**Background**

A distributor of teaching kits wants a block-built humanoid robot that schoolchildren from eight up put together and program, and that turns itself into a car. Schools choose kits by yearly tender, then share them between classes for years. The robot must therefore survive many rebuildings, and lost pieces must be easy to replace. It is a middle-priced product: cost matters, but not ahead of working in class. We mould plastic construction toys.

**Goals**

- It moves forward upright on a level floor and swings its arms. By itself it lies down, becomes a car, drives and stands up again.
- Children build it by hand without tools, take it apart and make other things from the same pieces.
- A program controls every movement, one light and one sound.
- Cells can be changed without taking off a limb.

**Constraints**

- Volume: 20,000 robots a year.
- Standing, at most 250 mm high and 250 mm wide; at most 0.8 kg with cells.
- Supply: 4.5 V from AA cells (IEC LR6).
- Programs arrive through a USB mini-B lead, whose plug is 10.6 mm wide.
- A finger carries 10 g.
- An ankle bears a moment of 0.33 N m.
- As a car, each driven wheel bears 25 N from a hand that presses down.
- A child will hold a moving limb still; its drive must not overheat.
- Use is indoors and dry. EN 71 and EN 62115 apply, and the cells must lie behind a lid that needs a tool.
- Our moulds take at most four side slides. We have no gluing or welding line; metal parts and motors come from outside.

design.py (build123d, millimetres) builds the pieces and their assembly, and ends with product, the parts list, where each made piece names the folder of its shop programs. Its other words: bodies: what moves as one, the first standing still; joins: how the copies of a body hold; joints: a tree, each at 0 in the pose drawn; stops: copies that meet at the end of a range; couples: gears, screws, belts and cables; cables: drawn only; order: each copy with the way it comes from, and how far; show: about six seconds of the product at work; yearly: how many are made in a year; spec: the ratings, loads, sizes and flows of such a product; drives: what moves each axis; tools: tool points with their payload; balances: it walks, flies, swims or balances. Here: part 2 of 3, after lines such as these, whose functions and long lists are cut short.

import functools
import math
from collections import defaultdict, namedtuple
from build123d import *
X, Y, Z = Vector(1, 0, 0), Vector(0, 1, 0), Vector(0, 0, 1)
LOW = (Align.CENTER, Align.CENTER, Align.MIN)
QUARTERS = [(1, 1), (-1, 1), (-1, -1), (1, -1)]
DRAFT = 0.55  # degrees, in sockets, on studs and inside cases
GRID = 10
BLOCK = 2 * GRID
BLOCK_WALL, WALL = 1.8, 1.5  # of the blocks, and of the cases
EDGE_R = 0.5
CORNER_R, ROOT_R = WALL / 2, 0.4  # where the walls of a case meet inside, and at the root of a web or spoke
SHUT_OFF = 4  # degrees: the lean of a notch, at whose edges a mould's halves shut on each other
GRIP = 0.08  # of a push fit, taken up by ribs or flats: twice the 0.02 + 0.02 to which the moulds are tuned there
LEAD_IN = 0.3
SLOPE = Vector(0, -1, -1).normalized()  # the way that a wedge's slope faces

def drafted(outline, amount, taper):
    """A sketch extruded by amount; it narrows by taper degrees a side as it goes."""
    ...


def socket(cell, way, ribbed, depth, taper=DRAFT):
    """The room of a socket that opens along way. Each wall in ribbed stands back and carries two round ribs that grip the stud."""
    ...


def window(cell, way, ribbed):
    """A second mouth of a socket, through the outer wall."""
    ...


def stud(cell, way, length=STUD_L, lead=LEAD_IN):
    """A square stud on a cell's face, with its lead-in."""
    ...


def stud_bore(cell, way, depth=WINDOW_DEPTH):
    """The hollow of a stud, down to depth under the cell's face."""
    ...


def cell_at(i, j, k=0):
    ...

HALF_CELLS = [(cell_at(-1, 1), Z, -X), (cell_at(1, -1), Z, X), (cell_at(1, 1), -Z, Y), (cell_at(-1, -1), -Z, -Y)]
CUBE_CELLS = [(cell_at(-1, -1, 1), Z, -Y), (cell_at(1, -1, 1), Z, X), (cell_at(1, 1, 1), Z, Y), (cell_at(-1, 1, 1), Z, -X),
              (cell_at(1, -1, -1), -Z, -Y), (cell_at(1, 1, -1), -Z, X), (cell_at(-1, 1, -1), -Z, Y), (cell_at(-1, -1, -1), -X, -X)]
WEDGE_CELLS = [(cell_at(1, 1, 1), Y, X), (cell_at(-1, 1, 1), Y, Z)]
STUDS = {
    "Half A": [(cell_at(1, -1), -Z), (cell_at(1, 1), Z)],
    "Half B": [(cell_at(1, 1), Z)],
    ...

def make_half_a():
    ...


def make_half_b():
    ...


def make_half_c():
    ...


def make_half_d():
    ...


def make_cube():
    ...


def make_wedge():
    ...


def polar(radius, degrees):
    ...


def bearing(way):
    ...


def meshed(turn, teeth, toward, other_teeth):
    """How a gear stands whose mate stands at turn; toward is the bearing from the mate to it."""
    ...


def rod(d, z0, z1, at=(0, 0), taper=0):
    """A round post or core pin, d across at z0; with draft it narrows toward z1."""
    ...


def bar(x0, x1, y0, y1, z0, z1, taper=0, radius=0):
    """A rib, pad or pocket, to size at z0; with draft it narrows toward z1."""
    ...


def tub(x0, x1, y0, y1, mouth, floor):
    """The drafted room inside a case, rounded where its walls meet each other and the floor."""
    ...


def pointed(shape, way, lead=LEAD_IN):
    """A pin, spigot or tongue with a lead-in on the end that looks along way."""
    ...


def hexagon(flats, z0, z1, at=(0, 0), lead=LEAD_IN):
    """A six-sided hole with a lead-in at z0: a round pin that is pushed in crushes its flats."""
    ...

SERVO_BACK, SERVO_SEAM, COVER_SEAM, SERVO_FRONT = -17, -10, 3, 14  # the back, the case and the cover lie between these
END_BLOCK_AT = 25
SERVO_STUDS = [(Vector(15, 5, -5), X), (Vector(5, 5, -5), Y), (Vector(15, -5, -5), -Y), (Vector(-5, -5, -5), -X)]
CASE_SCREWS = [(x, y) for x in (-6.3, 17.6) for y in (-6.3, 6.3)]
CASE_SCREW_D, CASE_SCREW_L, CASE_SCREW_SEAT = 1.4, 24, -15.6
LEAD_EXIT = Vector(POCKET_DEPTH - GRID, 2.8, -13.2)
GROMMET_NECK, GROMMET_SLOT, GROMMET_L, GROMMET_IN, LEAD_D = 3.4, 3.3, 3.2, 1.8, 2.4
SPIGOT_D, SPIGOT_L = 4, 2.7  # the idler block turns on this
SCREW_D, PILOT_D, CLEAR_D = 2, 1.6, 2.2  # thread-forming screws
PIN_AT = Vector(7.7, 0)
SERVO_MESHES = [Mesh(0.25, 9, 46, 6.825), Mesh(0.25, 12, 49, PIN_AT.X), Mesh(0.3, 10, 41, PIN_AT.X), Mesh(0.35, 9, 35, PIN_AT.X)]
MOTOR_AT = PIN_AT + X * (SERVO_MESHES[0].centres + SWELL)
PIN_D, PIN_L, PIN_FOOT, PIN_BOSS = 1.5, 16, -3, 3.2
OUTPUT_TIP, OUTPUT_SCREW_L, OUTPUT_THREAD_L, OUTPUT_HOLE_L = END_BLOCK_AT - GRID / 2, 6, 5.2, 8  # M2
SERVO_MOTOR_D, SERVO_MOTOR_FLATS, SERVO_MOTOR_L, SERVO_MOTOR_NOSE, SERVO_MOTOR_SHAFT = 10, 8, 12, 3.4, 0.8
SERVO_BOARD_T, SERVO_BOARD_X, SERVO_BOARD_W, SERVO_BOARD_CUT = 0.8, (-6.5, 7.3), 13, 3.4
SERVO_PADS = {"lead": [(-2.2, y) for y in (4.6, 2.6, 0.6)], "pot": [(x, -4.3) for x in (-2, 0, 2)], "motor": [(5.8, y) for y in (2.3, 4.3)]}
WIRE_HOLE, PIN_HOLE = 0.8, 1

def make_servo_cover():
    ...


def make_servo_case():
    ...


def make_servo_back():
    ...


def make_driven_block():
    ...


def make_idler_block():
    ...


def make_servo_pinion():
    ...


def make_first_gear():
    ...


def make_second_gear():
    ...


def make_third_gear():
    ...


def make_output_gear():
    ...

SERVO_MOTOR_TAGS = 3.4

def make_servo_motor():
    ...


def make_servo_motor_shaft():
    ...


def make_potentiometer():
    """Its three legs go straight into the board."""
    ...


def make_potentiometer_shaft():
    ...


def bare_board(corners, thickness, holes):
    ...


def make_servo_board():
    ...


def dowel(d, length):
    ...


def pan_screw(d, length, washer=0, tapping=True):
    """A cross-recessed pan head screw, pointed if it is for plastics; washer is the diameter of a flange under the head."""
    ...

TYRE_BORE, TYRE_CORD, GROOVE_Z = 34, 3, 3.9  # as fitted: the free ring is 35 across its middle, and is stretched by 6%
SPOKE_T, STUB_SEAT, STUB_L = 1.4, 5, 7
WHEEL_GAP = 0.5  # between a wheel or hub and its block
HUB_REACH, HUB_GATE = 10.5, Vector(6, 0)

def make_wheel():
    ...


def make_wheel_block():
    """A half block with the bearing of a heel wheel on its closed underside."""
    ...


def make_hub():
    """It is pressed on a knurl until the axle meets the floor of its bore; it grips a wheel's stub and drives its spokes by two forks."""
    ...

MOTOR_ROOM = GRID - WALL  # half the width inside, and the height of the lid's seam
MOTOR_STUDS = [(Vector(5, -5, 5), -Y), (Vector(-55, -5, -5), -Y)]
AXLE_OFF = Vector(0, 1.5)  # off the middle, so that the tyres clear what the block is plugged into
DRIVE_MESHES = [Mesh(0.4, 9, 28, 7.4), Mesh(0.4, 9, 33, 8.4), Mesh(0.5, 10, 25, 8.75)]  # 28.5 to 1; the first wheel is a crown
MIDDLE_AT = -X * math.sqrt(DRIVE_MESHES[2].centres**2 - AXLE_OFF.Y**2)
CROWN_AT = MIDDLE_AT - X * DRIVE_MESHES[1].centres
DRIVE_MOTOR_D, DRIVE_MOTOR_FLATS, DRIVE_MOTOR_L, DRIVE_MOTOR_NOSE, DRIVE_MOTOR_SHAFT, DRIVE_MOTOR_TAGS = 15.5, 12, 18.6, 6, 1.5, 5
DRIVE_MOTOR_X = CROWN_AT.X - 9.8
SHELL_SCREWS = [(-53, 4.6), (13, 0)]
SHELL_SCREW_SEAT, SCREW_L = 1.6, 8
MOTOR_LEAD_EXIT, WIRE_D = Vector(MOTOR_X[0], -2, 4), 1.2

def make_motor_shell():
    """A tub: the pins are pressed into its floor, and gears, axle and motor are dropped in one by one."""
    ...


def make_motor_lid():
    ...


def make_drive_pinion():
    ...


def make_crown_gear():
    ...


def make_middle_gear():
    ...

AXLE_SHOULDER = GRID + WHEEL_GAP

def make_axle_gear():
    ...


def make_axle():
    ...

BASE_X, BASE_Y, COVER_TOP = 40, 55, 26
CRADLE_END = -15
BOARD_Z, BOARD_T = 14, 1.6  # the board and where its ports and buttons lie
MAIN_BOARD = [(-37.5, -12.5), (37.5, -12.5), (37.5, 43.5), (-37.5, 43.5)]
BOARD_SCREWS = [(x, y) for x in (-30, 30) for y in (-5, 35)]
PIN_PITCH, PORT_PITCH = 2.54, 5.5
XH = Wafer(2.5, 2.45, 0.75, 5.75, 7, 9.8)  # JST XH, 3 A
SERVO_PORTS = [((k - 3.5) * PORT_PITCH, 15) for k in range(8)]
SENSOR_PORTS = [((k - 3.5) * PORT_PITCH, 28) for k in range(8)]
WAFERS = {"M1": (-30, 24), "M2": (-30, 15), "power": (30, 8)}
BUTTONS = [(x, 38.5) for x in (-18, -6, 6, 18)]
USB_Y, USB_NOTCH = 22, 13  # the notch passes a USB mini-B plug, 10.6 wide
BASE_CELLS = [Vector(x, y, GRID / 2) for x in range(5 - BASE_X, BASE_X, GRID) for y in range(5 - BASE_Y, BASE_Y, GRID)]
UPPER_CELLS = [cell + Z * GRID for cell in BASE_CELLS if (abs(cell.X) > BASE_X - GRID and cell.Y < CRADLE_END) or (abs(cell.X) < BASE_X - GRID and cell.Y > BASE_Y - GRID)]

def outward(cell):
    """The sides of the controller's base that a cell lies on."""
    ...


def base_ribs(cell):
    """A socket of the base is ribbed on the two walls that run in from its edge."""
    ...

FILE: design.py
def base_windows():
    return [(way, window(cell, way, [side for side in base_ribs(cell) if abs(side.dot(way)) < 0.5])) for cell in BASE_CELLS + UPPER_CELLS for way in outward(cell)]


def base_socket(cell):
    """A socket of the base. Its plain webs are rounded at their roots, past the tip of a stud"""
    way, ribbed, depth = -Z if cell.Z < GRID else Z, base_ribs(cell), GRID - WALL
    with BuildPart() as room:
        add(socket(cell, way, ribbed, depth))
        floor = room.faces().sort_by(Axis(cell, way))[0]
        if plain := [side for side in (X, -X, Y, -Y) if side not in ribbed + outward(cell)]:
            fillet([floor.edges().sort_by(Axis(cell, side))[-1] for side in plain], ROOT_R)
    return room.part


def make_controller_base():
    with BuildPart() as base:
        add(bar(-BASE_X, BASE_X, -BASE_Y, BASE_Y, 0, BLOCK))
        fillet(base.edges(), EDGE_R)
        add(bar(-BASE_X - 1, BASE_X + 1, CRADLE_END, BASE_Y - GRID, GRID, BLOCK + 1, -DRAFT), mode=Mode.SUBTRACT)
        add(bar(GRID - BASE_X, BASE_X - GRID, -BASE_Y - 1, 0, GRID, BLOCK + 1, -DRAFT), mode=Mode.SUBTRACT)
        add([bar(side * (BASE_X - GRID), side * (BASE_X + 1), 0, BASE_Y + 1, GRID, BLOCK + 1, -DRAFT) for side in (-1, 1)], mode=Mode.SUBTRACT)
        add([rod(4.6, GRID, BOARD_Z, at, DRAFT) for at in BOARD_SCREWS])
        add([rod(3, GRID, BOARD_Z, at, DRAFT) for at in ((0, 21.5), (0, 41), (0, -10))])  # under the plugs and buttons
        deck = base.faces().filter_by(Axis.Z).sort_by(Axis.Z)[1]
        walls = [face for face in base.faces() if face.center().Z > GRID and face.bounding_box().min.Z > GRID / 2]
        fillet([edge for wall in walls for edge in wall.edges() if edge in deck.edges()], CORNER_R)  # the feet of the three raised walls and of the posts
        add([base_socket(cell) for cell in BASE_CELLS + UPPER_CELLS], mode=Mode.SUBTRACT)
        add([room for _, room in base_windows()], mode=Mode.SUBTRACT)
        add([rod(PILOT_D, BOARD_Z, BOARD_Z + BOARD_T + WALL - SCREW_L - 0.6, at) for at in BOARD_SCREWS], mode=Mode.SUBTRACT)
    return base.part


def cover_notches():
    """Where the base's end wall, the USB plug and the rounded feet of the cradle's walls pass the cover's skirt."""
    foot = CORNER_R + 0.1
    end_wall = bar(GRID - BASE_X - foot, BASE_X - GRID + foot, BASE_Y - GRID, BASE_Y + 1, GRID, BLOCK + 0.1, SHUT_OFF)
    plug = bar(BASE_X - 3, BASE_X + 1, USB_Y - USB_NOTCH / 2, USB_Y + USB_NOTCH / 2, GRID, BOARD_Z + 8.5, SHUT_OFF)
    return [end_wall, plug, bar(-BASE_X - 1, BASE_X + 1, CRADLE_END - foot, CRADLE_END + foot, GRID, GRID + CORNER_R, 45)]


def make_controller_cover():
    roof, seat = COVER_TOP - WALL, BOARD_Z + BOARD_T
    with BuildPart() as cover:
        add(bar(-BASE_X, BASE_X, CRADLE_END + 0.1, BASE_Y, GRID, COVER_TOP, DRAFT, 1.5))
        fillet(cover.faces().sort_by(Axis.Z)[-1].edges(), 1)
        add(tub(WALL - BASE_X, BASE_X - WALL, CRADLE_END + 0.1 + WALL, BASE_Y - WALL, GRID, roof), mode=Mode.SUBTRACT)
        add(cover_notches(), mode=Mode.SUBTRACT)
        add([rod(6.6, roof, seat, at, DRAFT) for at in BOARD_SCREWS])
        add([rod(4.2, seat + WALL, COVER_TOP, at, -DRAFT) for at in BOARD_SCREWS] + [rod(CLEAR_D, seat, roof, at) for at in BOARD_SCREWS], mode=Mode.SUBTRACT)
        with BuildSketch(Plane.XY.offset(roof)):
            with Locations(*SERVO_PORTS, *SENSOR_PORTS):
                Rectangle(3.2, 8.4)  # each guides one plug
            with Locations(*WAFERS.values()):
                RectangleRounded(13, 10, 0.5)  # room for two finger nails
            with Locations(*BUTTONS):
                Circle(2.2)
        extrude(amount=WALL, mode=Mode.SUBTRACT)
    return cover.part


def row(at, count, pitch, way):
    return [(at[0] + way.X * pitch * (k - (count - 1) / 2), at[1] + way.Y * pitch * (k - (count - 1) / 2)) for k in range(count)]


def make_main_board():
    ports = [pin for at in SERVO_PORTS + SENSOR_PORTS for pin in row(at, 3, PIN_PITCH, Y)]
    wafers = [pin for at in WAFERS.values() for pin in row(at, 2, XH.pitch, X)]
    return bare_board(MAIN_BOARD, BOARD_T, [(CLEAR_D, BOARD_SCREWS), (PIN_HOLE, ports + wafers)])


HEADER_H, HEADER_PIN, HEADER_TAIL, HEADER_OUT, PLUG_L = 2.54, 0.64, 3, 6, 14


def header_pins(z0, z1, side):
    return [bar(-side / 2, side / 2, y - side / 2, y + side / 2, z0, z1) for _, y in row((0, 0), 3, PIN_PITCH, Y)]


def make_port_header():
    """The bar of a header with three pins at 2.54 mm, for a hobby servo plug."""
    with BuildPart() as header:
        add(bar(-PIN_PITCH / 2, PIN_PITCH / 2, -1.5 * PIN_PITCH, 1.5 * PIN_PITCH, 0, HEADER_H))
        add(header_pins(0, HEADER_H, HEADER_PIN - 0.02), mode=Mode.SUBTRACT)
    return header.part


def make_header_pin():
    half = HEADER_PIN / 2
    return bar(-half, half, -half, half, -HEADER_TAIL, HEADER_H + HEADER_OUT)


def make_port_plug():
    with BuildPart() as plug:
        add(bar(-1.3, 1.3, -3.9, 3.9, HEADER_H, HEADER_H + PLUG_L))
        chamfer(plug.edges().filter_by(Axis.Z).group_by(Axis.X)[-1], 0.6)
        add(header_pins(HEADER_H, HEADER_H + HEADER_OUT + 1, HEADER_PIN - 0.02), mode=Mode.SUBTRACT)
    return plug.part


BUTTON_H, BUTTON_STEM, BUTTON_TRAVEL = 3.5, 3.4, 0.25


def make_button_body():
    """A 6 x 6 tact switch on four feet."""
    with BuildPart() as body:
        add([bar(-3, 3, -3, 3, 0, BUTTON_H), *[bar(-4.5, 4.5, y - 0.35, y + 0.35, 0, 0.3) for y in (-2.25, 2.25)]])
        add([rod(BUTTON_STEM + 0.1, 2, BUTTON_H), rod(4.6, 2 - BUTTON_TRAVEL, BUTTON_H - 0.5)], mode=Mode.SUBTRACT)
    return body.part


def make_button_stem():
    with BuildPart() as stem:
        add([rod(4.5, 2, BUTTON_H - 0.5), rod(BUTTON_STEM, 2, 12)])
        fillet(stem.faces().sort_by(Axis.Z)[-1].edges(), LEAD_IN)
    return stem.part


USB_SOCKET_L, USB_SOCKET_W, USB_SOCKET_H, USB_OUT = 9.2, 7.7, 3.9, 1  # its mouth stands out over the board's edge by the last


def make_usb_socket():
    """A mini-B socket on four feet, with the board's edge on x = 0 and its mouth toward x."""
    half = USB_SOCKET_W / 2
    with BuildPart() as usb:
        add([bar(USB_OUT - USB_SOCKET_L, USB_OUT, -half, half, 0, USB_SOCKET_H), *[bar(x - 1, x + 1, -half - 0.9, half + 0.9, 0, 0.3) for x in (-7, -1.6)]])
        add(bar(USB_OUT - 7, USB_OUT, 0.4 - half, half - 0.4, 0.4, USB_SOCKET_H - 0.4), mode=Mode.SUBTRACT)
        add(bar(USB_OUT - 7.5, USB_OUT - 1, -2, 2, 1.6, 2.3))  # the tongue that carries its contacts
    return usb.part


def wafer_socket(kind, ways):
    """A shrouded socket, keyed by the slot in one wall."""
    half, side = (ways - 1) * kind.pitch / 2 + kind.end, kind.width / 2
    with BuildPart() as shroud:
        add(bar(-half, half, -side, side, 0, kind.height))
        add([bar(kind.wall - half, half - kind.wall, kind.wall - side, side - kind.wall, 1.5, kind.height), bar(-0.6, 0.6, 0, kind.width, 1.5, kind.height)], mode=Mode.SUBTRACT)
        add([rod(0.6, -2.2, 0, at) for at in row((0, 0), ways, kind.pitch, X)])
    return shroud.part


def wafer_plug(kind, ways):
    half, side, wall = (ways - 1) * kind.pitch / 2 + kind.end, kind.width / 2, kind.wall - 0.01
    with BuildPart() as plug:
        add([bar(wall - half, half - wall, wall - side, side - wall, 1.5, kind.plugged), bar(-0.55, 0.55, 0, side, 2, kind.plugged)])
        add(bar(-half, half, -side, side, kind.plugged - 1, kind.plugged))
    return plug.part


# LED and buzzer blocks: z toward the window
MODULE_STUDS = [(cell_at(-1, 1, -1), Y), (cell_at(1, -1, -1), -Y)]
MODULE_WALL, MODULE_POST, MODULE_PIN = 1.3, 8.1, 1.6
MODULE_RIB = (5.3, 6.7)  # two on each wall; the board's corners lie between those of the front and the back
MODULE_BOARD_T, MODULE_BOARD_W, MODULE_NOTCH = 1, 16.8, 6.15
MODULE_CORNER = [(MODULE_BOARD_W / 2, MODULE_NOTCH), (MODULE_NOTCH + 0.8, MODULE_NOTCH), (MODULE_NOTCH, MODULE_NOTCH + 0.8), (MODULE_NOTCH, MODULE_BOARD_W / 2)]
MODULE_BOARD = [tuple(Vector(at).rotate(Axis.Z, turn))[:2] for turn in range(0, 360, 90) for at in MODULE_CORNER]
MODULE_SOCKET = (0, 5.4)
MODULE_PINS = row(MODULE_SOCKET, 3, XH.pitch, X)
LED_LEADS, BUZZER_LEADS = row((0, 0), 2, PIN_PITCH, X), row((0, -1.4), 2, 6.5, X)


def module_cup(side):
    room = GRID - MODULE_WALL
    with BuildPart() as cup:
        add(bar(-GRID, GRID, -GRID, GRID, 0, side * GRID, DRAFT if side > 0 else 0, 0.8))
        fillet(cup.faces().sort_by(Axis((0, 0, 0), Z * side))[-1].edges(), EDGE_R)
        with BuildSketch(mode=Mode.PRIVATE) as outline:
            Rectangle(2 * room, 2 * room)
            with GridLocations(2 * MODULE_POST, 2 * MODULE_POST, 2, 2):
                Circle(1.8, mode=Mode.SUBTRACT)
        add(drafted(outline, side * room, DRAFT), mode=Mode.SUBTRACT)
        with PolarLocations(0, 4):
            add([bar(room - 1.7, room + 0.4, *[k * y for y in MODULE_RIB], side * room, min(side, 0) * MODULE_BOARD_T, DRAFT) for k in (-1, 1)])
    return cup.part


def make_module_front():
    with BuildPart() as front:
        add(module_cup(1))
        add([pointed(rod(MODULE_PIN, 0, -2.8, (i * MODULE_POST, j * MODULE_POST)), -Z) for i, j in QUARTERS])
        with BuildSketch(Plane.XY.offset(GRID)):
            RectangleRounded(9.4, 8, 1.2)
            RectangleRounded(7.4, 6, 0.4, mode=Mode.SUBTRACT)
        extrude(amount=-0.3, mode=Mode.SUBTRACT)
        add(bar(-2.7, 2.7, -2, 2, GRID, GRID - 2), mode=Mode.SUBTRACT)
    return front.part


def make_module_back():
    with BuildPart() as back:
        add(module_cup(-1))
        add([hexagon(MODULE_PIN - GRIP, 0, -3, (i * MODULE_POST, j * MODULE_POST)) for i, j in QUARTERS], mode=Mode.SUBTRACT)
        add(bar(-5.25, 5.25, MODULE_SOCKET[1] - 3.15, MODULE_SOCKET[1] + 3.15, -GRID, 2 - GRID), mode=Mode.SUBTRACT)  # the plug's lip stands out of this window
        for cell, way in MODULE_STUDS:
            add(stud(cell, way))
            add(stud_bore(cell, way, 0), mode=Mode.SUBTRACT)
    return back.part


def make_led_board():
    return bare_board(MODULE_BOARD, MODULE_BOARD_T, [(WIRE_HOLE, LED_LEADS), (PIN_HOLE, MODULE_PINS)])


def make_buzzer_board():
    return bare_board(MODULE_BOARD, MODULE_BOARD_T, [(WIRE_HOLE, BUZZER_LEADS), (PIN_HOLE, MODULE_PINS)])


def make_led():
    with BuildPart() as led:
        add(rod(5, 0, 8.4))
        fillet(led.faces().sort_by(Axis.Z)[-1].edges(), 2.4)
        add([rod(5.8, 0, 1)] + [rod(0.6, 0, -2.2, at) for at in LED_LEADS])
    return led.part


def make_buzzer():
    middle = (0, BUZZER_LEADS[0][1])
    with BuildPart() as buzzer:
        add([rod(12, 0, 7.5, middle)] + [rod(0.6, 0, -2.2, at) for at in BUZZER_LEADS])
        add(rod(2, 7.5, 5, middle), mode=Mode.SUBTRACT)
    return buzzer.part


# Battery box, a bought unit for three IEC LR6 cells: the lid lies below, the switch looks up
BOX_L, BOX_W, BOX_H, LID_H = 69, 49, 18, 4.5
CELL_D, CELL_L, CELL_ROOM, CELL_PITCH = 14.3, 50.3, 14.7, 15.2
BAY = (-23, BOX_L / 2 - WALL)  # the cells lie between these walls
CONTACT_W, CONTACT_T, SPRING_L = 9, 0.4, 4.9
SWITCH_AT, SWITCH_TRAVEL = Vector(-29, -12, BOX_H), 3
LID_SCREW = (-29, 8)
BOX_LEADS = [Vector(BOX_L / 2, y, BOX_H - 3.5) for y in (-1.6, 0)]


def box_skin(z0, z1):
    with BuildPart() as skin:
        add(bar(-BOX_L / 2, BOX_L / 2, -BOX_W / 2, BOX_W / 2, 0, BOX_H, radius=2.5))
        fillet(skin.edges().filter_by(Plane.XY), 1.5)
        add(bar(*BAY, -CELL_PITCH - CELL_ROOM / 2, CELL_PITCH + CELL_ROOM / 2, (BOX_H - CELL_ROOM) / 2, (BOX_H + CELL_ROOM) / 2), mode=Mode.SUBTRACT)
        add(bar(WALL - BOX_L / 2, BAY[0] - 1, WALL - BOX_W / 2, BOX_W / 2 - WALL, WALL, BOX_H - WALL), mode=Mode.SUBTRACT)
        add(rod(6.5, 0, BOX_H - 1, LID_SCREW))
        add(bar(-BOX_L, BOX_L, -BOX_W, BOX_W, z0, z1), mode=Mode.INTERSECT)
    return skin.part


def make_battery_case():
    x, y, top = SWITCH_AT
    with BuildPart() as case:
        add(box_skin(LID_H, BOX_H))
        add([bar(BAY[0] + 8, BAY[1] - 8, k * CELL_ROOM / 2, k * (CELL_PITCH - CELL_ROOM / 2), LID_H, BOX_H - 1) for k in (-1, 1)])
        for wall, way in zip(BAY, (1, -1)):  # each contact is pushed into two grooves
            for first, last in ((-way, -way), (0, way)):
                low, high = min(first, last) * CELL_PITCH - CONTACT_W / 2, max(first, last) * CELL_PITCH + CONTACT_W / 2
                add([bar(wall, wall + way * 1.1, edge - 0.8, edge + 0.8, LID_H, BOX_H - 1) for edge in (low, high)])
                add(bar(wall, wall + way * (CONTACT_T - 0.02), low, high, LID_H, BOX_H / 2 + 4), mode=Mode.SUBTRACT)
        add(bar(x - 2.8, x + 2.8, y - 6, y + 6, top - 7, top - 1))  # the slide switch
        add([bar(x - 1.6, x + 1.6, y - 1.5 - SWITCH_TRAVEL, y + 1.5, top - 4, top), bar(x - 2.1, x + 2.1, y - 1.5 - SWITCH_TRAVEL, y + 1.5, top - 4, top - 2.9)], mode=Mode.SUBTRACT)
        add([rod(PILOT_D, LID_H, LID_H + 8, LID_SCREW), rod(3.4, top, top - 0.7, (27, -12))], mode=Mode.SUBTRACT)
    return case.part


def make_battery_lid():
    with BuildPart() as lid:
        add(box_skin(0, LID_H))
        add([rod(CLEAR_D, 0, LID_H, LID_SCREW), rod(4.2, 0, LID_H - WALL, LID_SCREW)], mode=Mode.SUBTRACT)
    return lid.part


def make_switch_knob():
    x, y, top = SWITCH_AT
    with BuildPart() as knob:
        add([bar(x - 1.5, x + 1.5, y - 1.5, y + 1.5, top - 3.95, top + 0.5), bar(x - 2, x + 2, y - 1.5, y + 1.5, top - 3.95, top - 3)])
    return knob.part


def battery_contact(spring, plate):
    """A contact on the bay's wall, z toward the cells: a conical spring for a minus pole, a plate for a plus pole, or both bridged."""
    with BuildPart() as contact:
        add(bar(-CONTACT_W / 2, CONTACT_W / 2 + CELL_PITCH * (spring and plate), -4, 4, 0, CONTACT_T))
        if spring:
            with Locations((0, 0, CONTACT_T)):
                Cone(3.5, 2, SPRING_L, align=LOW)
                Cone(3, 1.5, SPRING_L, align=LOW, mode=Mode.SUBTRACT)
    return contact.part


def make_cell():
    with BuildPart() as cell:
        add(rod(CELL_D, 0, CELL_L - 1.2))
        chamfer(cell.edges().filter_by(GeomType.CIRCLE), 0.4)
        add(rod(5.1, CELL_L - 1.2, CELL_L))
    return cell.part


def make_minus_contact():
    return battery_contact(True, False)


def make_bridge_contact():
    return battery_contact(True, True)


def make_plus_contact():
    return battery_contact(False, True)


def make_gear_pin():
    return dowel(PIN_D, PIN_L)


def make_case_screw():
    return pan_screw(CASE_SCREW_D, CASE_SCREW_L)


def make_output_screw():
    return pan_screw(SCREW_D, OUTPUT_SCREW_L, tapping=False)


def make_screw():
    return pan_screw(SCREW_D, SCREW_L)


def make_washer_screw():
    return pan_screw(SCREW_D, 6, 5)


def make_two_way_socket():
    return wafer_socket(XH, 2)


def make_two_way_plug():
    return wafer_plug(XH, 2)


def make_three_way_socket():
    return wafer_socket(XH, 3)


def make_three_way_plug():
    return wafer_plug(XH, 3)


# The build, in order. A block: its kind, its middle, where its own x and z point, and the side from which it is pushed on.
# A unit or a few blocks put together aside: its name or its list, and that side.
LEFT_FOOT = [
    ("Half D", (30, 0, -25), "+y-z", None),
    ("Half D", (50, 0, -25), "-y-z", "+x"),
    ("Half C", (15, 0, -20), "+y-x", "-x"),
    ("Half C", (65, 0, -20), "-y+x", "+x"),
    ("Half C", (20, 20, -25), "+x+z", "+y"),
    ("Half C", (40, 20, -25), "+x+z", "+y"),
    ("Half C", (60, 20, -25), "+x+z", "+y"),
    ("Half C", (40, 40, -25), "+x+z", "+y"),
    ("Half C", (60, 40, -25), "+x+z", "+y"),
    ("Half C", (40, 60, -25), "+x+z", "+y"),
    ("Half C", (60, 60, -25), "+x+z", "+y"),
    ("Half C", (20, -20, -25), "-x+z", "-y"),
    ("Half C", (40, -20, -25), "-x+z", "-y"),
    ("Half C", (60, -20, -25), "-x+z", "-y"),
    ("Half C", (20, -40, -25), "-x+z", "-y"),
    ("Half C", (40, -40, -25), "-x+z", "-y"),
    ("Half B", (30, -30, -15), "-x-z", "+z"),
    ("left ankle servo", "+z"),
    ("Half B", (50, 50, -15), "+x-z", "+z"),
    ("Half B", (50, 30, -15), "-x-z", "+z"),
    ("Half C", (65, 20, -10), "+z-x", "+y"),
    ("left heel wheel", "+x"),
]
LEFT_SHIN = [
    ("Half D", (30, 0, -25), "+y-z", None),
    ("Half D", (50, 0, -25), "-y-z", "+x"),
    ("Half C", (15, 0, -20), "+y-x", "-x"),
    ("Half C", (65, 0, -20), "-y+x", "+x"),
    ("left foot", "-z"),
    ("left hip servo", "+z"),
]
LEFT_HAND = [
    ("Half C", (105, 0, -50), "-y+x", None),
    ("Half C", (100, 0, -35), "+y-z", "+z"),
    ("Half C", (85, 0, -30), "-y-x", "-x"),
    ("Half A", (100, 0, -25), "+y+z", "+z"),
    ("Cube", (90, 0, -10), "+y-z", "+z"),
]
LEFT_ARM = [
    ("Wedge", (80, 0, -50), "+x+z", None),
    ("Cube", (80, 0, -30), "-y+z", "+z"),
    ("left shoulder servo", "+z"),
    ("left hand", SLOPE),
]
RIGHT_FOOT = [
    ("Half D", (-50, 0, -25), "+y-z", None),
    ("Half D", (-30, 0, -25), "-y-z", "+x"),
    ("Half C", (-65, 0, -20), "+y-x", "-x"),
    ("Half C", (-15, 0, -20), "-y+x", "+x"),
    ("Half C", (-60, 20, -25), "+x+z", "+y"),
    ("Half C", (-40, 20, -25), "+x+z", "+y"),
    ("Half C", (-20, 20, -25), "+x+z", "+y"),
    ("Half C", (-60, 40, -25), "+x+z", "+y"),
    ("Half C", (-40, 40, -25), "+x+z", "+y"),
    ("Half C", (-60, 60, -25), "+x+z", "+y"),
    ("Half C", (-40, 60, -25), "+x+z", "+y"),
    ("Half C", (-60, -20, -25), "-x+z", "-y"),
    ("Half C", (-40, -20, -25), "-x+z", "-y"),
    ("Half C", (-20, -20, -25), "-x+z", "-y"),
    ("Half C", (-40, -40, -25), "-x+z", "-y"),
    ("Half C", (-20, -40, -25), "-x+z", "-y"),
    ("Half B", (-30, -30, -15), "-x-z", "+z"),
    ("right ankle servo", "+z"),
    ("Half B", (-50, 50, -15), "+x-z", "+z"),
    ("Half B", (-50, 30, -15), "-x-z", "+z"),
    ("Half C", (-65, 20, -10), "-z+x", "+y"),
    ("right heel wheel", "-x"),
]
RIGHT_SHIN = [
    ("Half D", (-50, 0, -25), "+y-z", None),
    ("Half D", (-30, 0, -25), "-y-z", "+x"),
    ("Half C", (-65, 0, -20), "+y-x", "-x"),
    ("Half C", (-15, 0, -20), "-y+x", "+x"),
    ("right foot", "-z"),
    ("right hip servo", "+z"),
]
RIGHT_HAND = [
    ("Half C", (-105, 0, -50), "+y-x", None),
    ("Half C", (-100, 0, -35), "-y-z", "+z"),
    ("Half C", (-85, 0, -30), "-y-x", "+x"),
    ("Half A", (-100, 0, -25), "-y-z", "+z"),
    ("Cube", (-90, 0, -10), "-x-z", "+z"),
]
RIGHT_ARM = [
    ("Wedge", (-80, 0, -50), "+x+z", None),
    ("Cube", (-80, 0, -30), "-y+z", "+z"),
    ("right shoulder servo", "+z"),
    ("right hand", SLOPE),
]
TORSO_BLOCKS = [
    ("Half A", (-40, 10, 5), "-x-z", None),
    ("Half D", (-20, 10, 5), "-y-z", "+x"),
    ("Half D", (0, 10, 5), "+y-z", "+x"),
    ("Half D", (20, 10, 5), "-y-z", "+x"),
    ("Half D", (-45, 10, 20), "-y+x", "+z"),
    ("right arm", "+z"),
    ("Half B", (-40, -5, 40), "-x+y", "-y"),
    ("Clear cube", (-20, 0, 40), "-z+x", "+x"),
    ("LED block", "+x"),
    ("Clear cube", (20, 0, 40), "+z-x", "+x"),
    ([
        ("Half A", (40, 10, 5), "+x-z", None),
        ("Half D", (45, 10, 20), "+y-x", "+z"),
        ("left arm", "+z"),
        ("Half B", (40, -5, 40), "+x+y", "-y"),
    ], "+x"),
    ("Half C", (45, 10, -10), "-z-x", "-z"),
    ("Half C", (45, 30, -10), "-y-x", "+y"),
    ("Half C", (-45, 10, -10), "+z+x", "-z"),
    ("Half C", (-45, 30, -10), "+y+x", "+y"),
    # The pelvis, which is the battery's floor, is studded to both hips
    ([
        ("Half C", (0, 30, -25), "-y-z", None),
        ("Half D", (20, 30, -25), "+y-z", "+x"),
        ("Half D", (-20, 30, -25), "+y-z", "-x"),
        ("Cube", (40, 30, -30), "-z-y", "+x"),
        ("Cube", (-40, 30, -30), "-x-y", "-x"),
        ("Half C", (0, 10, -25), "+x-z", "-y"),
        ("Cube", (0, -10, -30), "-x-y", "-y"),
        ("Half B", (-10, 40, -15), "-y-z", "+z"),  # the battery's back stop
        ("Half A", (0, 40, -35), "-x+z", "-z"),
    ], "-z"),
    ("left leg", "-z"),
    ([
        ("Wedge", (30, 10, -60), "+x+z", None),
        ("Cube", (30, 10, -40), "-z-y", "+z"),
        ("Half D", (35, 10, -20), "-y-x", "+z"),
    ], "-y"),
    ("right leg", "-z"),
    ([
        ("Wedge", (-30, 10, -60), "+x+z", None),
        ("Cube", (-30, 10, -40), "-z-y", "+z"),
    ], "-y"),
    ("Half A", (0, -5, 10), "+x-y", "-y"),
    ("Half A", (0, -15, 10), "-x+y", "-y"),
    ([
        ("Cube", (-10, 10, 60), "+x+z", None),
        ("Cube", (10, 10, 60), "+z+x", "+x"),
    ], "+z"),
    ("Half D", (0, 30, 65), "-x+z", "+y"),
    ("Half C", (-45, 50, -30), "-z+x", "+y"),
    ("controller", "+y"),
    ("Half B", (-40, 65, -30), "+x-y", "+y"),
    ("Half C", (45, 50, -30), "+z-x", "+y"),
    ("Half B", (40, 65, -30), "-x-y", "+y"),
    ([
        ("Half D", (0, 65, 0), "-z+y", None),
        ("Half A", (20, 65, 0), "+z+y", "+x"),
        ("Half A", (-20, 65, 0), "-z+y", "-x"),
    ], "+y"),
    ("Half A", (0, 65, -20), "+x+y", "+y"),
    ("Half D", (0, 65, -40), "+x+y", "-z"),
    ("Half C", (0, 65, 20), "-x+y", "+z"),
    ("Half C", (0, 65, 40), "-x+y", "+z"),
    ("Half D", (0, 50, 65), "-x+z", "+y"),
    ("Half C", (0, 65, 60), "-x-y", "+y"),
    ("wheel drive", "+y"),
    ("Clear wedge", (0, -10, 60), "+x+y", "-y"),
    ("buzzer block", "+z"),
    # For new cells the breastplate is pulled off to the front, and the box slides out after it
    ("battery box", "-y"),
    ([
        ("Half C", (0, -25, 10), "+x-y", None),
        ("Half C", (0, -25, -10), "+x-y", "-z"),
        ("Wedge", (0, -30, -30), "-x+y", "-z"),
        ("Half A", (0, -20, 25), "+x-z", "+z"),
        ("Clear wedge", (0, -20, 40), "-x-z", "+z"),
    ], "-y"),
]
WHEEL_BLOCK_TURN = {1: "+y-x", -1: "-y+x"}

# Layout. The torso's origin lies on the front face of the chest's crossbar, at its lower edge
HIP_AT, SHOULDER_AT, MOTOR_BLOCK_AT = Vector(0, 30, -60), Vector(0, 10, 40), Vector(0, 80, 50)
SHIN_L, ANKLE_HEIGHT, UPPER_ARM_L, ELBOW = 50, 30, 50, 45
LEG_X, SHOULDER_X, HEEL_WHEEL_AT = 40, 70, Vector(75, 20, 0)
CONTROLLER_AT, BATTERY_AT, LED_AT, BUZZER_AT = (0, 60, 5), (-5, 4.5, -20), (0, 0, 40), (40, 0, 60)
LEAN, STRIDE = 2.5, 28.5
ARM_SWING = {1: 42, -1: -18}
IDLER_TURN = {1: -122, -1: -115}
SIDES = {1: "left", -1: "right"}
HIPS = Pos(0, 0, ANKLE_HEIGHT + SHIN_L * math.cos(math.radians(STRIDE)))
TORSO = HIPS * Rot(LEAN, 0, 0) * Pos(-HIP_AT)
SHIN = {side: HIPS * Rot(-side * STRIDE, 0, 0) for side in SIDES}
FOOT = {side: SHIN[side] * Pos(0, 0, -SHIN_L) * Rot(side * STRIDE, 0, 0) for side in SIDES}
ARM = {side: TORSO * Pos(SHOULDER_AT) * Rot(ARM_SWING[side], 0, 0) for side in SIDES}
HAND = {side: ARM[side] * Pos(0, 0, -UPPER_ARM_L) * Rot(-ELBOW, 0, 0) * Pos(0, GRID / 2, 0) for side in SIDES}
# How far each servo can turn from straight before blocks meet; the controller keeps within this
HIP_RANGE, ANKLE_RANGE, SHOULDER_RANGE = (-68, 89), (-89, 62), (-90, 90)
CAR_HIP, CAR_ANKLE = 22, -85  # folded so, it lies on its back on all four wheels, 3 clear of the floor
SERVO_RATING = {"rated": 0.13, "peak": 0.33, "speed": 285}  # 1.3 mN m and 16000 rpm, 333 to 1, 76% through the gears

WAYS = {"+x": X, "-x": -X, "+y": Y, "-y": -Y, "+z": Z, "-z": -Z}
PLACES, BODIES = defaultdict(list), defaultdict(list, torso=[])
JOINS, JOINTS, COUPLES, DRIVES, STOPS, ORDER, CABLES = [], [], [], [], [], [], []
STUD_TIPS, SOCKET_CELLS = [], {}
HALF_SOCKETS = [cell for cell, _, _ in HALF_CELLS]
BLOCK_SOCKETS = {"Cube": [cell for cell, _, _ in CUBE_CELLS], "Wedge": [cell for cell, _, _ in WEDGE_CELLS] + [X * k * GRID / 2 - SLOPE * GRID / 2 for k in (-1, 1)]}


def stood(at, turn):
    """A place on the grid; turn says where the piece's own x and z point."""
    return Plane(at, x_dir=WAYS[turn[:2]], z_dir=WAYS[turn[2:]]).location


def spot(place, at=(0, 0, 0)):
    return [round(v, 3) for v in (place * Pos(at)).position]


def heading(place, way):
    return [round(v, 6) for v in (place * Pos(WAYS.get(way) if isinstance(way, str) else way)).position - place.position]

def copy(piece, place, body, studs=(), sockets=()):
    """Sets a copy of a piece on a body, and notes where its studs reach and its sockets lie."""
    PLACES[piece].append(place)
    name = f"{piece}-{len(PLACES[piece])}"
    BODIES[body].append(name)
    key = lambda at: tuple(round(v + 0.013, 1) for v in spot(place, at))
    STUD_TIPS.extend((name, key(cell + way * GRID)) for cell, way in studs)
    SOCKET_CELLS.update({key(cell): name for cell in sockets})
    return name


def put(what, place=None, way=None, travel=25):
    step = {"put": [what] if isinstance(what, str) else list(what)}
    return step if way is None else {**step, "from": heading(place, way), "travel": travel}


def group(name, *steps):
    ORDER.append({"group": name, "steps": list(steps)})
    return "@" + name


def hinge(name, on, moves, place, **more):
    """A hinge about a place's own z."""
    JOINTS.append({"name": name, "type": "hinge", "on": on, "moves": moves, "at": spot(place), "axis": heading(place, Z), **more})


def slide(name, place, way, travel, unit):
    """The knob or stem of a bought switch on the torso; unit: the switch's two parts."""
    JOINTS.append({"name": name, "type": "slide", "on": "torso", "moves": name, "at": spot(place), "axis": heading(place, way), "range": [0, travel], "holds_by": list(unit)})
    STOPS.extend({"joint": name, "at": at, "between": list(unit)} for at in (0, travel))


def cable(d, finish, *points):
    """Each point: the body, a frame, and the place and direction in that frame."""
    CABLES.append({"d": d, "finish": finish, "through": [[body, spot(place, at), heading(place, Vector(way).normalized())] for body, place, at, way in points]})


def build(name, body, frame, rows):
    """Sets the blocks of one link, step by step."""
    steps = []
    for entry in rows:
        if len(entry) == 4:
            piece, at, turn, _ = entry
            shape = piece.removeprefix("Clear ").capitalize() if piece.startswith("Clear") else piece
            what = copy(piece, frame * stood(at, turn), body, STUDS[shape], BLOCK_SOCKETS.get(shape, HALF_SOCKETS))
        elif isinstance(entry[0], list):
            what = build(f"{name} part {len(steps) + 1}", body, frame, entry[0])
        else:
            what = "@" + entry[0]
        steps.append(put(what, frame, entry[-1], 80 if what == "@battery box" else 25))
    return group(name, *steps)


def servo(name, place, body, driven_body, turn, idler_body=None, idler_turn=None):
    """A servo block on body. Its driven block belongs to driven_body and stands turn degrees off the middle of its travel."""
    idler_body, idler_turn = idler_body or driven_body, turn if idler_turn is None else idler_turn
    out = place * Rot(0, 0, turn)
    case, cover, back = copy("Servo case", place, body, SERVO_STUDS), copy("Servo cover", place, body), copy("Servo back", place, body)
    pin, motor_seat = copy("Gear pin", place * Pos(PIN_AT + Z * PIN_FOOT), body), place * Pos(MOTOR_AT) * Rot(0, 0, 90)
    motor, pot = copy("Servo motor", motor_seat, body), copy("Potentiometer", place, body)
    board = copy("Servo board", place * Pos(0, 0, SERVO_SEAM - SERVO_BOARD_T), body)
    grommet = copy("Grommet", place * stood(LEAD_EXIT, "+y-x"), body)
    screws = [copy("Case screw", place * stood((x, y, CASE_SCREW_SEAT), "+x-z"), body) for x, y in CASE_SCREWS]
    output, wiper = copy("Output gear", out, driven_body), copy("Potentiometer shaft", out, driven_body)
    driven = copy("Driven block", out * stood(Z * END_BLOCK_AT, "-y+z"), driven_body, STUDS["Half C"], HALF_SOCKETS)
    driven_screw = copy("Output screw", out * Pos(0, 0, END_BLOCK_AT - GRID / 2 + WALL), driven_body)
    idler = copy("Idler block", place * Rot(0, 0, idler_turn) * stood(-Z * END_BLOCK_AT, "+y-z"), idler_body, STUDS["Half C"], HALF_SOCKETS)
    idler_screw = copy("Washer screw", place * stood((0, 0, SERVO_BACK - SPIGOT_L), "+x-z"), body)
    # the train, from the output back to the motor
    gears, mate, mate_joint, mate_at = [], output, name, Vector()
    stages = [("Third gear", PIN_AT), ("Second gear", Vector()), ("First gear", PIN_AT), ("Servo pinion", MOTOR_AT)]
    for (piece, at), (_, pinion, wheel, _) in zip(stages, SERVO_MESHES[::-1]):
        turn = meshed(turn, wheel, bearing(at - mate_at), pinion)
        joint, seat = f"{name} {piece.lower()}", place * Pos(at) * Rot(0, 0, turn)
        gears.append(copy(piece, seat, joint))
        hinge(joint, body, joint, seat)
        COUPLES.append({"follows": joint, "drive": mate_joint, "ratio": -wheel / pinion, "between": [gears[-1], mate]})
        mate, mate_joint, mate_at = gears[-1], joint, at
    rotor = copy("Servo motor shaft", seat, joint)
    DRIVES.append({"joint": name, "by": [motor, rotor], **SERVO_RATING})
    JOINS.extend([[pin, case, "press"], [motor, case, "press"], [gears[3], rotor, "press"], [pot, board, "solder"]])
    # The motor's wires and the lead are soldered to the side of the board that faces the open back, which goes on after them.
    for side, finish, pad in zip((-1, 1), ("red pvc", "black pvc"), SERVO_PADS["motor"]):
        tag = MOTOR_AT + Vector(-0.7, side * SERVO_MOTOR_TAGS, -SERVO_MOTOR_L - 1.3)
        cable(0.5, finish, (body, place, tag, -X), (body, place, (8, pad[1] + side - 1, -14), (-1, 0.4 - 0.4 * side, 0)), (body, place, (*pad, SERVO_SEAM - SERVO_BOARD_T), Z))
    motor_group = group(f"{name} motor", put([motor, rotor]), put(gears[3], place, Z))
    group(f"{name} servo", put(case), put(pin, place, Z), put(motor_group, place, -Z), put([pot, wiper], place, -Z), put(board, place, -Z), put(grommet, place, -Z), put(back, place, -Z),
          *[put(gear, place, Z) for gear in (*gears[2::-1], output)], put(cover, place, Z), put(screws, place, -Z, 30),
          put(driven, place, Z), put(driven_screw, place, Z), put(idler, place, -Z), put(idler_screw, place, -Z))


def limb_joint(name, on, moves, place, limits, pose, sense):
    """A servo's axis; sense is 1 on the robot's left and -1 on its right."""
    JOINTS.append({"name": name, "type": "hinge", "on": on, "moves": moves, "at": spot(place), "axis": [1, 0, 0], "range": [limit - pose for limit in limits]})
    next(couple for couple in COUPLES if couple["drive"] == name)["ratio"] *= sense


HIP_SERVO = {side: TORSO * stood(HIP_AT + X * side * LEG_X, "+z+x" if side > 0 else "+z-x") for side in SIDES}
ANKLE_SERVO = {side: SHIN[side] * stood((side * LEG_X, 0, -SHIN_L), "+z+x" if side > 0 else "+z-x") for side in SIDES}
SHOULDER_SERVO = {side: ARM[side] * stood((side * SHOULDER_X, 0, 0), "-z-x" if side > 0 else "-z+x") for side in SIDES}
HIP_POSE = {side: -side * STRIDE - LEAN for side in SIDES}
FINGERS = {}

for side, word in SIDES.items():
    foot, shin, arm = f"{word} foot", f"{word} shin", f"{word} arm"
    foot_rows, shin_rows, hand_rows, arm_rows = (LEFT_FOOT, LEFT_SHIN, LEFT_HAND, LEFT_ARM) if side > 0 else (RIGHT_FOOT, RIGHT_SHIN, RIGHT_HAND, RIGHT_ARM)
    servo(f"{word} hip", HIP_SERVO[side], "torso", shin, side * HIP_POSE[side])
    limb_joint(f"{word} hip", "torso", shin, HIP_SERVO[side], HIP_RANGE, HIP_POSE[side], side)
    servo(f"{word} ankle", ANKLE_SERVO[side], shin, foot, STRIDE)
    limb_joint(f"{word} ankle", shin, foot, ANKLE_SERVO[side], ANKLE_RANGE, side * STRIDE, side)
    servo(f"{word} shoulder", SHOULDER_SERVO[side], arm, "torso", side * ARM_SWING[side], f"{word} idler", IDLER_TURN[side])
    limb_joint(f"{word} shoulder", "torso", arm, SHOULDER_SERVO[side], SHOULDER_RANGE, ARM_SWING[side], side)
    hinge(f"{word} idler", arm, f"{word} idler", SHOULDER_SERVO[side] * Pos(0, 0, -END_BLOCK_AT))  # it turns freely on its spigot, and carries nothing

    holder = FOOT[side] * stood((side * HEEL_WHEEL_AT.X, HEEL_WHEEL_AT.Y, HEEL_WHEEL_AT.Z), WHEEL_BLOCK_TURN[side])
    wheel_place = holder * stood((0, 0, -GRID / 2 - WHEEL_GAP), "+x-z")
    wheel_block, wheel = copy("Wheel block", holder, foot, STUDS["Half B"], HALF_SOCKETS), copy("Wheel", wheel_place, f"{word} heel wheel")
    wheel_screw = copy("Washer screw", wheel_place * stood((0, 0, STUB_SEAT - STUB_L), "+x-z"), f"{word} heel wheel")
    hinge(f"{word} heel wheel", foot, f"{word} heel wheel", wheel_place)
    group(f"{word} heel wheel", put(wheel_block), put(wheel, wheel_place, Z), put(wheel_screw, wheel_place, -Z))

    build(foot, foot, FOOT[side], foot_rows)
    build(f"{word} leg", shin, SHIN[side], shin_rows)
    FINGERS[side] = f"Half C-{len(PLACES['Half C']) + 1}"
    build(f"{word} hand", arm, HAND[side], hand_rows)
    build(arm, arm, ARM[side], arm_rows)

MOTOR_BLOCK = TORSO * stood(MOTOR_BLOCK_AT, "+z-x")
DRIVE_MOTOR = MOTOR_BLOCK * stood(X * DRIVE_MOTOR_X, "+z+x")


def wheel_drive():
    """The motor block with its hubs, wheels and tyres."""
    place = MOTOR_BLOCK
    shell, lid = copy("Motor shell", place, "torso", MOTOR_STUDS), copy("Motor lid", place, "torso")
    screws = [copy("Screw", place * Pos(x, y, SHELL_SCREW_SEAT), "torso") for x, y in SHELL_SCREWS]
    motor, capacitor = copy("Drive motor", DRIVE_MOTOR, "torso"), copy("Suppression capacitor", DRIVE_MOTOR, "torso")
    axle_seat, middle_seat, crown_seat = (place * Pos(at) for at in (AXLE_OFF, MIDDLE_AT, CROWN_AT))
    crown_mesh, middle_mesh, axle_mesh = DRIVE_MESHES
    middle_turn = meshed(0, axle_mesh.wheel, bearing(MIDDLE_AT - AXLE_OFF), axle_mesh.pinion)
    crown_turn = meshed(middle_turn, middle_mesh.wheel, bearing(CROWN_AT - MIDDLE_AT), middle_mesh.pinion)
    pinion_seat = DRIVE_MOTOR * Rot(0, 0, -crown_turn * crown_mesh.wheel / crown_mesh.pinion)
    axle, axle_gear = copy("Axle", axle_seat, "drive axle"), copy("Axle gear", axle_seat, "drive axle")
    grommet = copy("Grommet", place * stood(MOTOR_LEAD_EXIT, "+y-x"), "torso")
    middle, crown = copy("Middle gear", middle_seat * Rot(0, 0, middle_turn), "middle gear"), copy("Crown gear", crown_seat * Rot(0, 0, crown_turn), "crown gear")
    pinion, rotor = copy("Drive pinion", pinion_seat, "drive rotor"), copy("Drive motor shaft", pinion_seat, "drive rotor")
    pins = [copy("Gear pin", seat * Pos(0, 0, -MOTOR_ROOM), "torso") for seat in (middle_seat, crown_seat)]
    for name, seat in (("drive axle", axle_seat), ("middle gear", middle_seat), ("crown gear", crown_seat), ("drive rotor", DRIVE_MOTOR)):
        hinge(name, "torso", name, seat)
    train = [("drive rotor", pinion), ("crown gear", crown), ("middle gear", middle), ("drive axle", axle_gear)]
    for (follows, fast), (drive, slow), mesh in zip(train, train[1:], DRIVE_MESHES):
        COUPLES.append({"follows": follows, "drive": drive, "ratio": -mesh.wheel / mesh.pinion, "between": [fast, slow]})
    DRIVES.append({"joint": "drive axle", "by": [motor, rotor], "rated": 0.015, "peak": 0.05, "speed": 1400})  # 2.5 mN m and 7000 rpm, 28.5 to 1
    JOINS.extend([[pinion, rotor, "press"], [axle_gear, axle, "press"], [capacitor, motor, "solder"], *[[pin, shell, "press"] for pin in pins]])
    motor_group = group("drive motor", put([motor, rotor]), put(pinion, DRIVE_MOTOR, Z), put(capacitor, DRIVE_MOTOR, -Z))
    axle_group = group("axle", put(axle), put(axle_gear, place, Z))
    steps = [put(shell), *[put(what, place, Z, 30) for what in (pins, crown, middle, axle_group, motor_group, grommet, lid, screws)]]
    for side in SIDES:
        hub_seat = axle_seat * stood(Z * side * AXLE_SHOULDER, "+y+z" if side > 0 else "+y-z")
        wheel_seat = hub_seat * Pos(0, 0, HUB_REACH)
        hub, wheel, tyre = copy("Hub", hub_seat, "drive axle"), copy("Wheel", wheel_seat, "drive axle"), copy("Tyre", wheel_seat * Pos(0, 0, GROOVE_Z), "drive axle")
        JOINS.extend([[hub, axle, "press"], [wheel, hub, "press"], [tyre, wheel, "press"]])
        steps += [put(hub, hub_seat, Z), put(wheel, hub_seat, Z), put(tyre, hub_seat, Z)]
    group("wheel drive", *steps)


CONTROLLER = TORSO * stood(CONTROLLER_AT, "+x-y")
BOARD_TOP = CONTROLLER * Pos(0, 0, BOARD_Z + BOARD_T)
# The servo ports in use (two of the eight share their pins with motor port M2), and the sensor ports of LED and buzzer
PORT_OF = {"right shoulder": SERVO_PORTS[0], "right ankle": SERVO_PORTS[1], "right hip": SERVO_PORTS[2], "left hip": SERVO_PORTS[5], "left ankle": SERVO_PORTS[6], "left shoulder": SERVO_PORTS[7],
           "LED": SENSOR_PORTS[2], "buzzer": SENSOR_PORTS[3]}


def controller():
    place = CONTROLLER
    base, cover = copy("Controller base", place, "torso", sockets=BASE_CELLS + UPPER_CELLS), copy("Controller cover", place, "torso")
    board = copy("Main board", place * Pos(0, 0, BOARD_Z), "torso")
    headers = {at: copy("Port header", BOARD_TOP * Pos(at), "torso") for at in SERVO_PORTS + SENSOR_PORTS}
    pins = {at: [copy("Header pin", BOARD_TOP * Pos(pin), "torso") for pin in row(at, 3, PIN_PITCH, Y)] for at in headers}
    sockets = {name: copy("Two-way socket", BOARD_TOP * Pos(at), "torso") for name, at in WAFERS.items()}
    plugs = [(copy("Port plug", BOARD_TOP * Pos(at), "torso"), pins[at]) for at in PORT_OF.values()]
    plugs += [(copy("Two-way plug", BOARD_TOP * Pos(WAFERS[name]), "torso"), [sockets[name]]) for name in ("M2", "power")]
    screws = [copy("Screw", BOARD_TOP * Pos(x, y, WALL), "torso") for x, y in BOARD_SCREWS]
    buttons = [(copy("Button body", BOARD_TOP * Pos(at), "torso"), copy("Button stem", BOARD_TOP * Pos(at), f"button A{k}")) for k, at in enumerate(BUTTONS)]
    usb = copy("USB socket", BOARD_TOP * Pos(MAIN_BOARD[1][0], USB_Y, 0), "torso")
    for k, (at, pair) in enumerate(zip(BUTTONS, buttons)):
        slide(f"button A{k}", BOARD_TOP * Pos(at), -Z, BUTTON_TRAVEL, pair)  # unused in this robot, whose chest covers it; its own dome springs it back, and holds no setting
    soldered = [*sum(pins.values(), []), *sockets.values(), usb, *[body for body, _ in buttons]]
    JOINS.extend([part, board, "solder"] for part in soldered)
    JOINS.extend([pin, headers[at], "press"] for at in headers for pin in pins[at])
    JOINS.extend([plug, mate, "press"] for plug, mates in plugs for mate in mates)  # the plugs hold by their sprung contacts, and pull off
    fitted = group("fitted board", put(board), *[put([headers[at], *pins[at]], place, Z) for at in headers], put([*sockets.values(), usb], place, Z), *[put(pair, place, Z) for pair in buttons])
    group("controller", put(base), put(fitted, place, Z), put(cover, place, Z), put(screws, place, Z), put([plug for plug, _ in plugs], place, Z))


MODULES = {"LED": TORSO * stood(LED_AT, "-z-y"), "buzzer": TORSO * stood(BUZZER_AT, "+x-y")}


def module(name, emitter_piece, board_piece):
    place = MODULES[name]
    rear = place * stood((*MODULE_SOCKET, -MODULE_BOARD_T), "+x-z")
    back, front = copy("Module back", place, "torso", MODULE_STUDS), copy("Module front", place, "torso")
    board, emitter = copy(board_piece, place * Pos(0, 0, -MODULE_BOARD_T), "torso"), copy(emitter_piece, place, "torso")
    shroud, plug = copy("Three-way socket", rear, "torso"), copy("Three-way plug", rear, "torso")
    JOINS.extend([[emitter, board, "solder"], [shroud, board, "solder"], [front, back, "press"]])
    JOINS.append([plug, shroud, "press"])  # it holds by its sprung contacts, and pulls off
    fitted = group(f"fitted {name} board", put(board), put(emitter, place, Z), put(shroud, place, -Z))
    group(f"{name} block", put(back), put(fitted, place, Z), put(front, place, Z), put(plug, place, -Z))


BATTERY = TORSO * Pos(BATTERY_AT)


def battery_box():
    place = BATTERY
    case, lid, knob = copy("Battery case", place, "torso"), copy("Battery lid", place, "torso"), copy("Switch knob", place, "power switch")
    near, far = (lambda y, turn=turn, x=x: place * stood((x, y, BOX_H / 2), turn) for x, turn in zip(BAY, ("+y+x", "-y-x")))
    contacts = [copy("Minus contact", near(-CELL_PITCH), "torso"), copy("Bridge contact", far(0), "torso"), copy("Bridge contact", place * stood((BAY[0], CELL_PITCH, BOX_H / 2), "-y+x"), "torso"), copy("Plus contact", far(CELL_PITCH), "torso")]
    cells = [copy("Cell", seat * Pos(0, 0, CONTACT_T + SPRING_L), "torso") for seat in (near(-CELL_PITCH), far(0), near(CELL_PITCH))]
    screw = copy("Screw", place * stood((*LID_SCREW, LID_H - WALL), "+x-z"), "torso")
    slide("power switch", place * Pos(SWITCH_AT), -Y, SWITCH_TRAVEL, (knob, case))
    JOINS.extend([contact, case, "press"] for contact in contacts)
    group("battery box", put([case, knob, *contacts]), put(cells, place, -Z), put(lid, place, -Z), put(screw, place, -Z))


wheel_drive()
controller()
module("LED", "LED", "LED board")
module("buzzer", "Buzzer", "Buzzer board")
battery_box()
build("robot", "torso", TORSO, TORSO_BLOCKS)
ORDER.extend(ORDER.pop()["steps"])
JOINS.extend([*pair, "press"] for pair in sorted({tuple(sorted((name, SOCKET_CELLS[tip]))) for name, tip in STUD_TIPS if tip in SOCKET_CELLS}))

# Leads: signal, supply and ground lie in a triangular bundle
CORE_D, CORE_FINISHES = 1.1, ("dark grey pvc", "black pvc", "black pvc")


def lead(starts, points, ends):
    """Three cores, each from its start to its end, bundled along the points between."""
    path = [(body, Vector(spot(place, at)), Vector(heading(place, Vector(way).normalized()))) for body, place, at, way in points]
    across = [path[0][2].cross(X + Y).normalized()]
    for (_, _, before), (_, _, after) in zip(path, path[1:]):
        across.append(across[-1] - (before + after) * across[-1].dot(after) / (1 + before.dot(after)))
    for k, finish in enumerate(CORE_FINISHES):
        off = polar(CORE_D / math.sqrt(3), 120 * k)
        cable(CORE_D, finish, starts[k], *[(body, Location(), at + side * off.X + way.cross(side) * off.Y, way) for (body, at, way), side in zip(path, across)], ends[k])


def on_torso(*points):
    return [("torso", TORSO, at, way) for at, way in points]


def into_port(name):
    return [("torso", BOARD_TOP, (*pin, HEADER_H + PLUG_L), -Z) for pin in row(PORT_OF[name], 3, PIN_PITCH, -Y if name in MODULES else Y)]


def servo_lead(name, body, place, *points):
    """From the servo's board through the grommet, and along the points to its port."""
    pads = [(body, place, (x, y, SERVO_SEAM - SERVO_BOARD_T), (-0.6, (LEAD_EXIT.Y - y) / 3, -1)) for x, y in SERVO_PADS["lead"]]
    lead(pads, [(body, place, LEAD_EXIT + X * GROMMET_IN, -X), (body, place, LEAD_EXIT - X * GROMMET_L, -X), *points], into_port(name))


def module_lead(name, *points):
    lead([("torso", MODULES[name], (*pin, -MODULE_BOARD_T - XH.plugged), -Z) for pin in MODULE_PINS], on_torso(*points), into_port(name))


def under_servo(body, place, back):
    """A leg servo's lead loops outward under the body and turns to the back; back is the way of that along the servo's y."""
    return [(body, place, (-18.5, LEAD_EXIT.Y, -5.8), Z), (body, place, (-15, LEAD_EXIT.Y + back * 7.5, 3.5), (0.5, back, 0.15))]


def between_legs(side, shin):
    """An ankle's lead passes under the shin's inner upright, climbs between the legs by the hip's axis and turns out over the idler block.
    So it keeps out from between the shin and the controller's edge, which meet as the leg swings back"""
    on_shin = [((35, 17, -40), (-1, 0, 0.5)), ((15, 6, -35), (-1, -1, 0)), ((4, -2, -20), (0, 0, 1))]
    over_hip = [((11, 33, -43), (1, 0.2, 0.8)), ((22, 39, -37), (1, 0.8, 1))]
    sided = lambda x, y, z: (side * x, y, z)
    return [(body, frame, sided(*at), sided(*way)) for body, frame, points in ((shin, SHIN[side], on_shin), ("torso", TORSO, over_hip)) for at, way in points]


def up_the_back(x, name):
    """Between the pelvis and the controller, behind the battery box and in a loop over the crossbar, which gives the 10 that a swinging leg draws."""
    port = PORT_OF[name][0]
    out, front = port + math.copysign(15, port), 6 if "hip" in name else 9.5
    return on_torso(((x, 43.5, -47), Z), ((x, 43.5, -27), Z), ((x, 37.5, -16.5), (0, -1, 0.4)), ((x, 31.5, -8), Z), (((x + out) / 2, 27, 6), (0.3 * (out - x) / 10, -0.7, 1)),
                    ((out, front + 7.5, 13.6), (0, -1, 0.2)), (((out + port) / 2, front, 17), (port - out, 0, 5)), ((port, front + 8.5, 20), Y))


HIP_CHANNEL, ANKLE_CHANNEL = 22, 25.5  # how far from the middle their leads climb
SHOULDER_ARCH = {1: ((-25.5, 0.5, -3), (-0.35, -0.35, 1)), -1: ((-18.6, LEAD_EXIT.Y, -6.2), Z)}  # the lead's first bend turns with the servo
OVER_SHOULDER = {1: [((43, 22.5, 56.5), (-1, 0.2, -0.9)), ((33, 17, 38), (-0.4, -0.5, -1))],
                 -1: [((-56, 23, 50), (1, 0.1, -0.45)), ((-37, 21.5, 39), (1, -0.5, -0.8))]}
for side, word in SIDES.items():
    hip, ankle, shoulder, shin, arm = (f"{word} {part}" for part in ("hip", "ankle", "shoulder", "shin", "arm"))
    servo_lead(hip, "torso", HIP_SERVO[side], *under_servo("torso", HIP_SERVO[side], -side), ("torso", HIP_SERVO[side], (-8, -side * 17.5, -4), (0.35, 0, -1)), *up_the_back(side * HIP_CHANNEL, hip))
    servo_lead(ankle, shin, ANKLE_SERVO[side], *under_servo(shin, ANKLE_SERVO[side], -side), (shin, ANKLE_SERVO[side], (-2, -side * 16, 4), X), *between_legs(side, shin), *up_the_back(side * ANKLE_CHANNEL, ankle)[1:])
    servo_lead(shoulder, arm, SHOULDER_SERVO[side], (arm, SHOULDER_SERVO[side], *SHOULDER_ARCH[side]), *on_torso(*OVER_SHOULDER[side], ((side * 24, 14, 24), (-side * 0.8, 0.4, -0.9))))

# The LED's lead is 150 long, so that it is plugged in before the chest is closed. Its spare length hangs behind the crossbar, over the battery box
module_lead("LED", ((5, 25, 30), -Z), ((4, 22, 19), (0.1, 0, -1)), ((17, 28, 7), -Z), ((0, 29, 0), -X), ((-17, 28, 7), Z), ((-3.5, 24, 15.5), (0.5, -1, 0.3)), ((-3, 10, 22), (-0.2, -0.2, 1)))
module_lead("buzzer", ((33, 21, 60), (-1, 0.3, -1)), ((25, 17, 46), (-0.5, -0.4, -1)), ((15, 13, 34), (-1, -0.1, -0.5)), ((3, 16.5, 32), (-1, 0.7, 0)))

for k, finish in ((-1, "red pvc"), (1, "black pvc")):
    pole = lambda name: ("torso", BOARD_TOP, (WAFERS[name][0] + (k if name == "power" else -k) * XH.pitch / 2, WAFERS[name][1], XH.plugged), -Z)
    # The battery lead makes a loop of 60 in the chest, which lets the box slide out to the front
    x = 36 + k / 1.4
    spare = [((x, 11.8, -1), (0.2, 1, 0.1)), ((x, 19, -1), Y), ((x, 25.5, 5.5), Z), ((x, 19, 12), -Y), ((x, 4, 20), Z), ((x, 11, 27), Y), ((x - 3, 24, 19), (-0.4, 1, -1))]
    cable(WIRE_D, finish, ("torso", BATTERY, BOX_LEADS[k < 0], X), *on_torso(*spare), pole("power"))
    hole = MOTOR_LEAD_EXIT + Y * k * WIRE_D / 2
    tag = Vector(DRIVE_MOTOR_X - DRIVE_MOTOR_L - 1.2, -0.7, k * DRIVE_MOTOR_TAGS)
    inside = [(tag, (-0.6, -1, 0))] + [(tag + Vector(-4.5, -3.6, 5), (-0.6, 0, 1))] * (k < 0)
    cable(WIRE_D, finish, *[("torso", MOTOR_BLOCK, at, way) for at, way in inside + [(hole + X * GROMMET_IN, -X), (hole - X * GROMMET_L, -X)]],
          *on_torso(((-16, 77, -21 + k), -X), ((-38, 72 - k, -12), (-1, -1, 0.4)), ((-44 + k, 50, 0), (0, -1, 0.7)), ((-42 + k, 29, 14), (0.6, -1, 0.6)), ((-35 + k / 2, 26 + k, 19 - k / 2), (1, 0.5, 0.2))), pole("M2"))

if __name__ == "__main__":
    half_a_part = make_half_a()
    half_b_part = make_half_b()
    half_c_part = make_half_c()
    half_d_part = make_half_d()
    cube_part = make_cube()
    wedge_part = make_wedge()
    servo_cover_part = make_servo_cover()
    servo_case_part = make_servo_case()
    servo_back_part = make_servo_back()
    driven_block_part = make_driven_block()
    idler_block_part = make_idler_block()
    servo_pinion_part = make_servo_pinion()
    first_gear_part = make_first_gear()
    second_gear_part = make_second_gear()
    third_gear_part = make_third_gear()
    output_gear_part = make_output_gear()
    servo_board_part = make_servo_board()
    wheel_part = make_wheel()
    wheel_block_part = make_wheel_block()
    hub_part = make_hub()
    motor_shell_part = make_motor_shell()
    motor_lid_part = make_motor_lid()
    drive_pinion_part = make_drive_pinion()
    crown_gear_part = make_crown_gear()
    middle_gear_part = make_middle_gear()
    axle_gear_part = make_axle_gear()
    axle_part = make_axle()
    controller_base_part = make_controller_base()
    controller_cover_part = make_controller_cover()
    main_board_part = make_main_board()
    module_front_part = make_module_front()
    module_back_part = make_module_back()
    led_board_part = make_led_board()
    buzzer_board_part = make_buzzer_board()
    servo_motor_part = make_servo_motor()
    servo_motor_shaft_part = make_servo_motor_shaft()
    potentiometer_part = make_potentiometer()
    potentiometer_shaft_part = make_potentiometer_shaft()
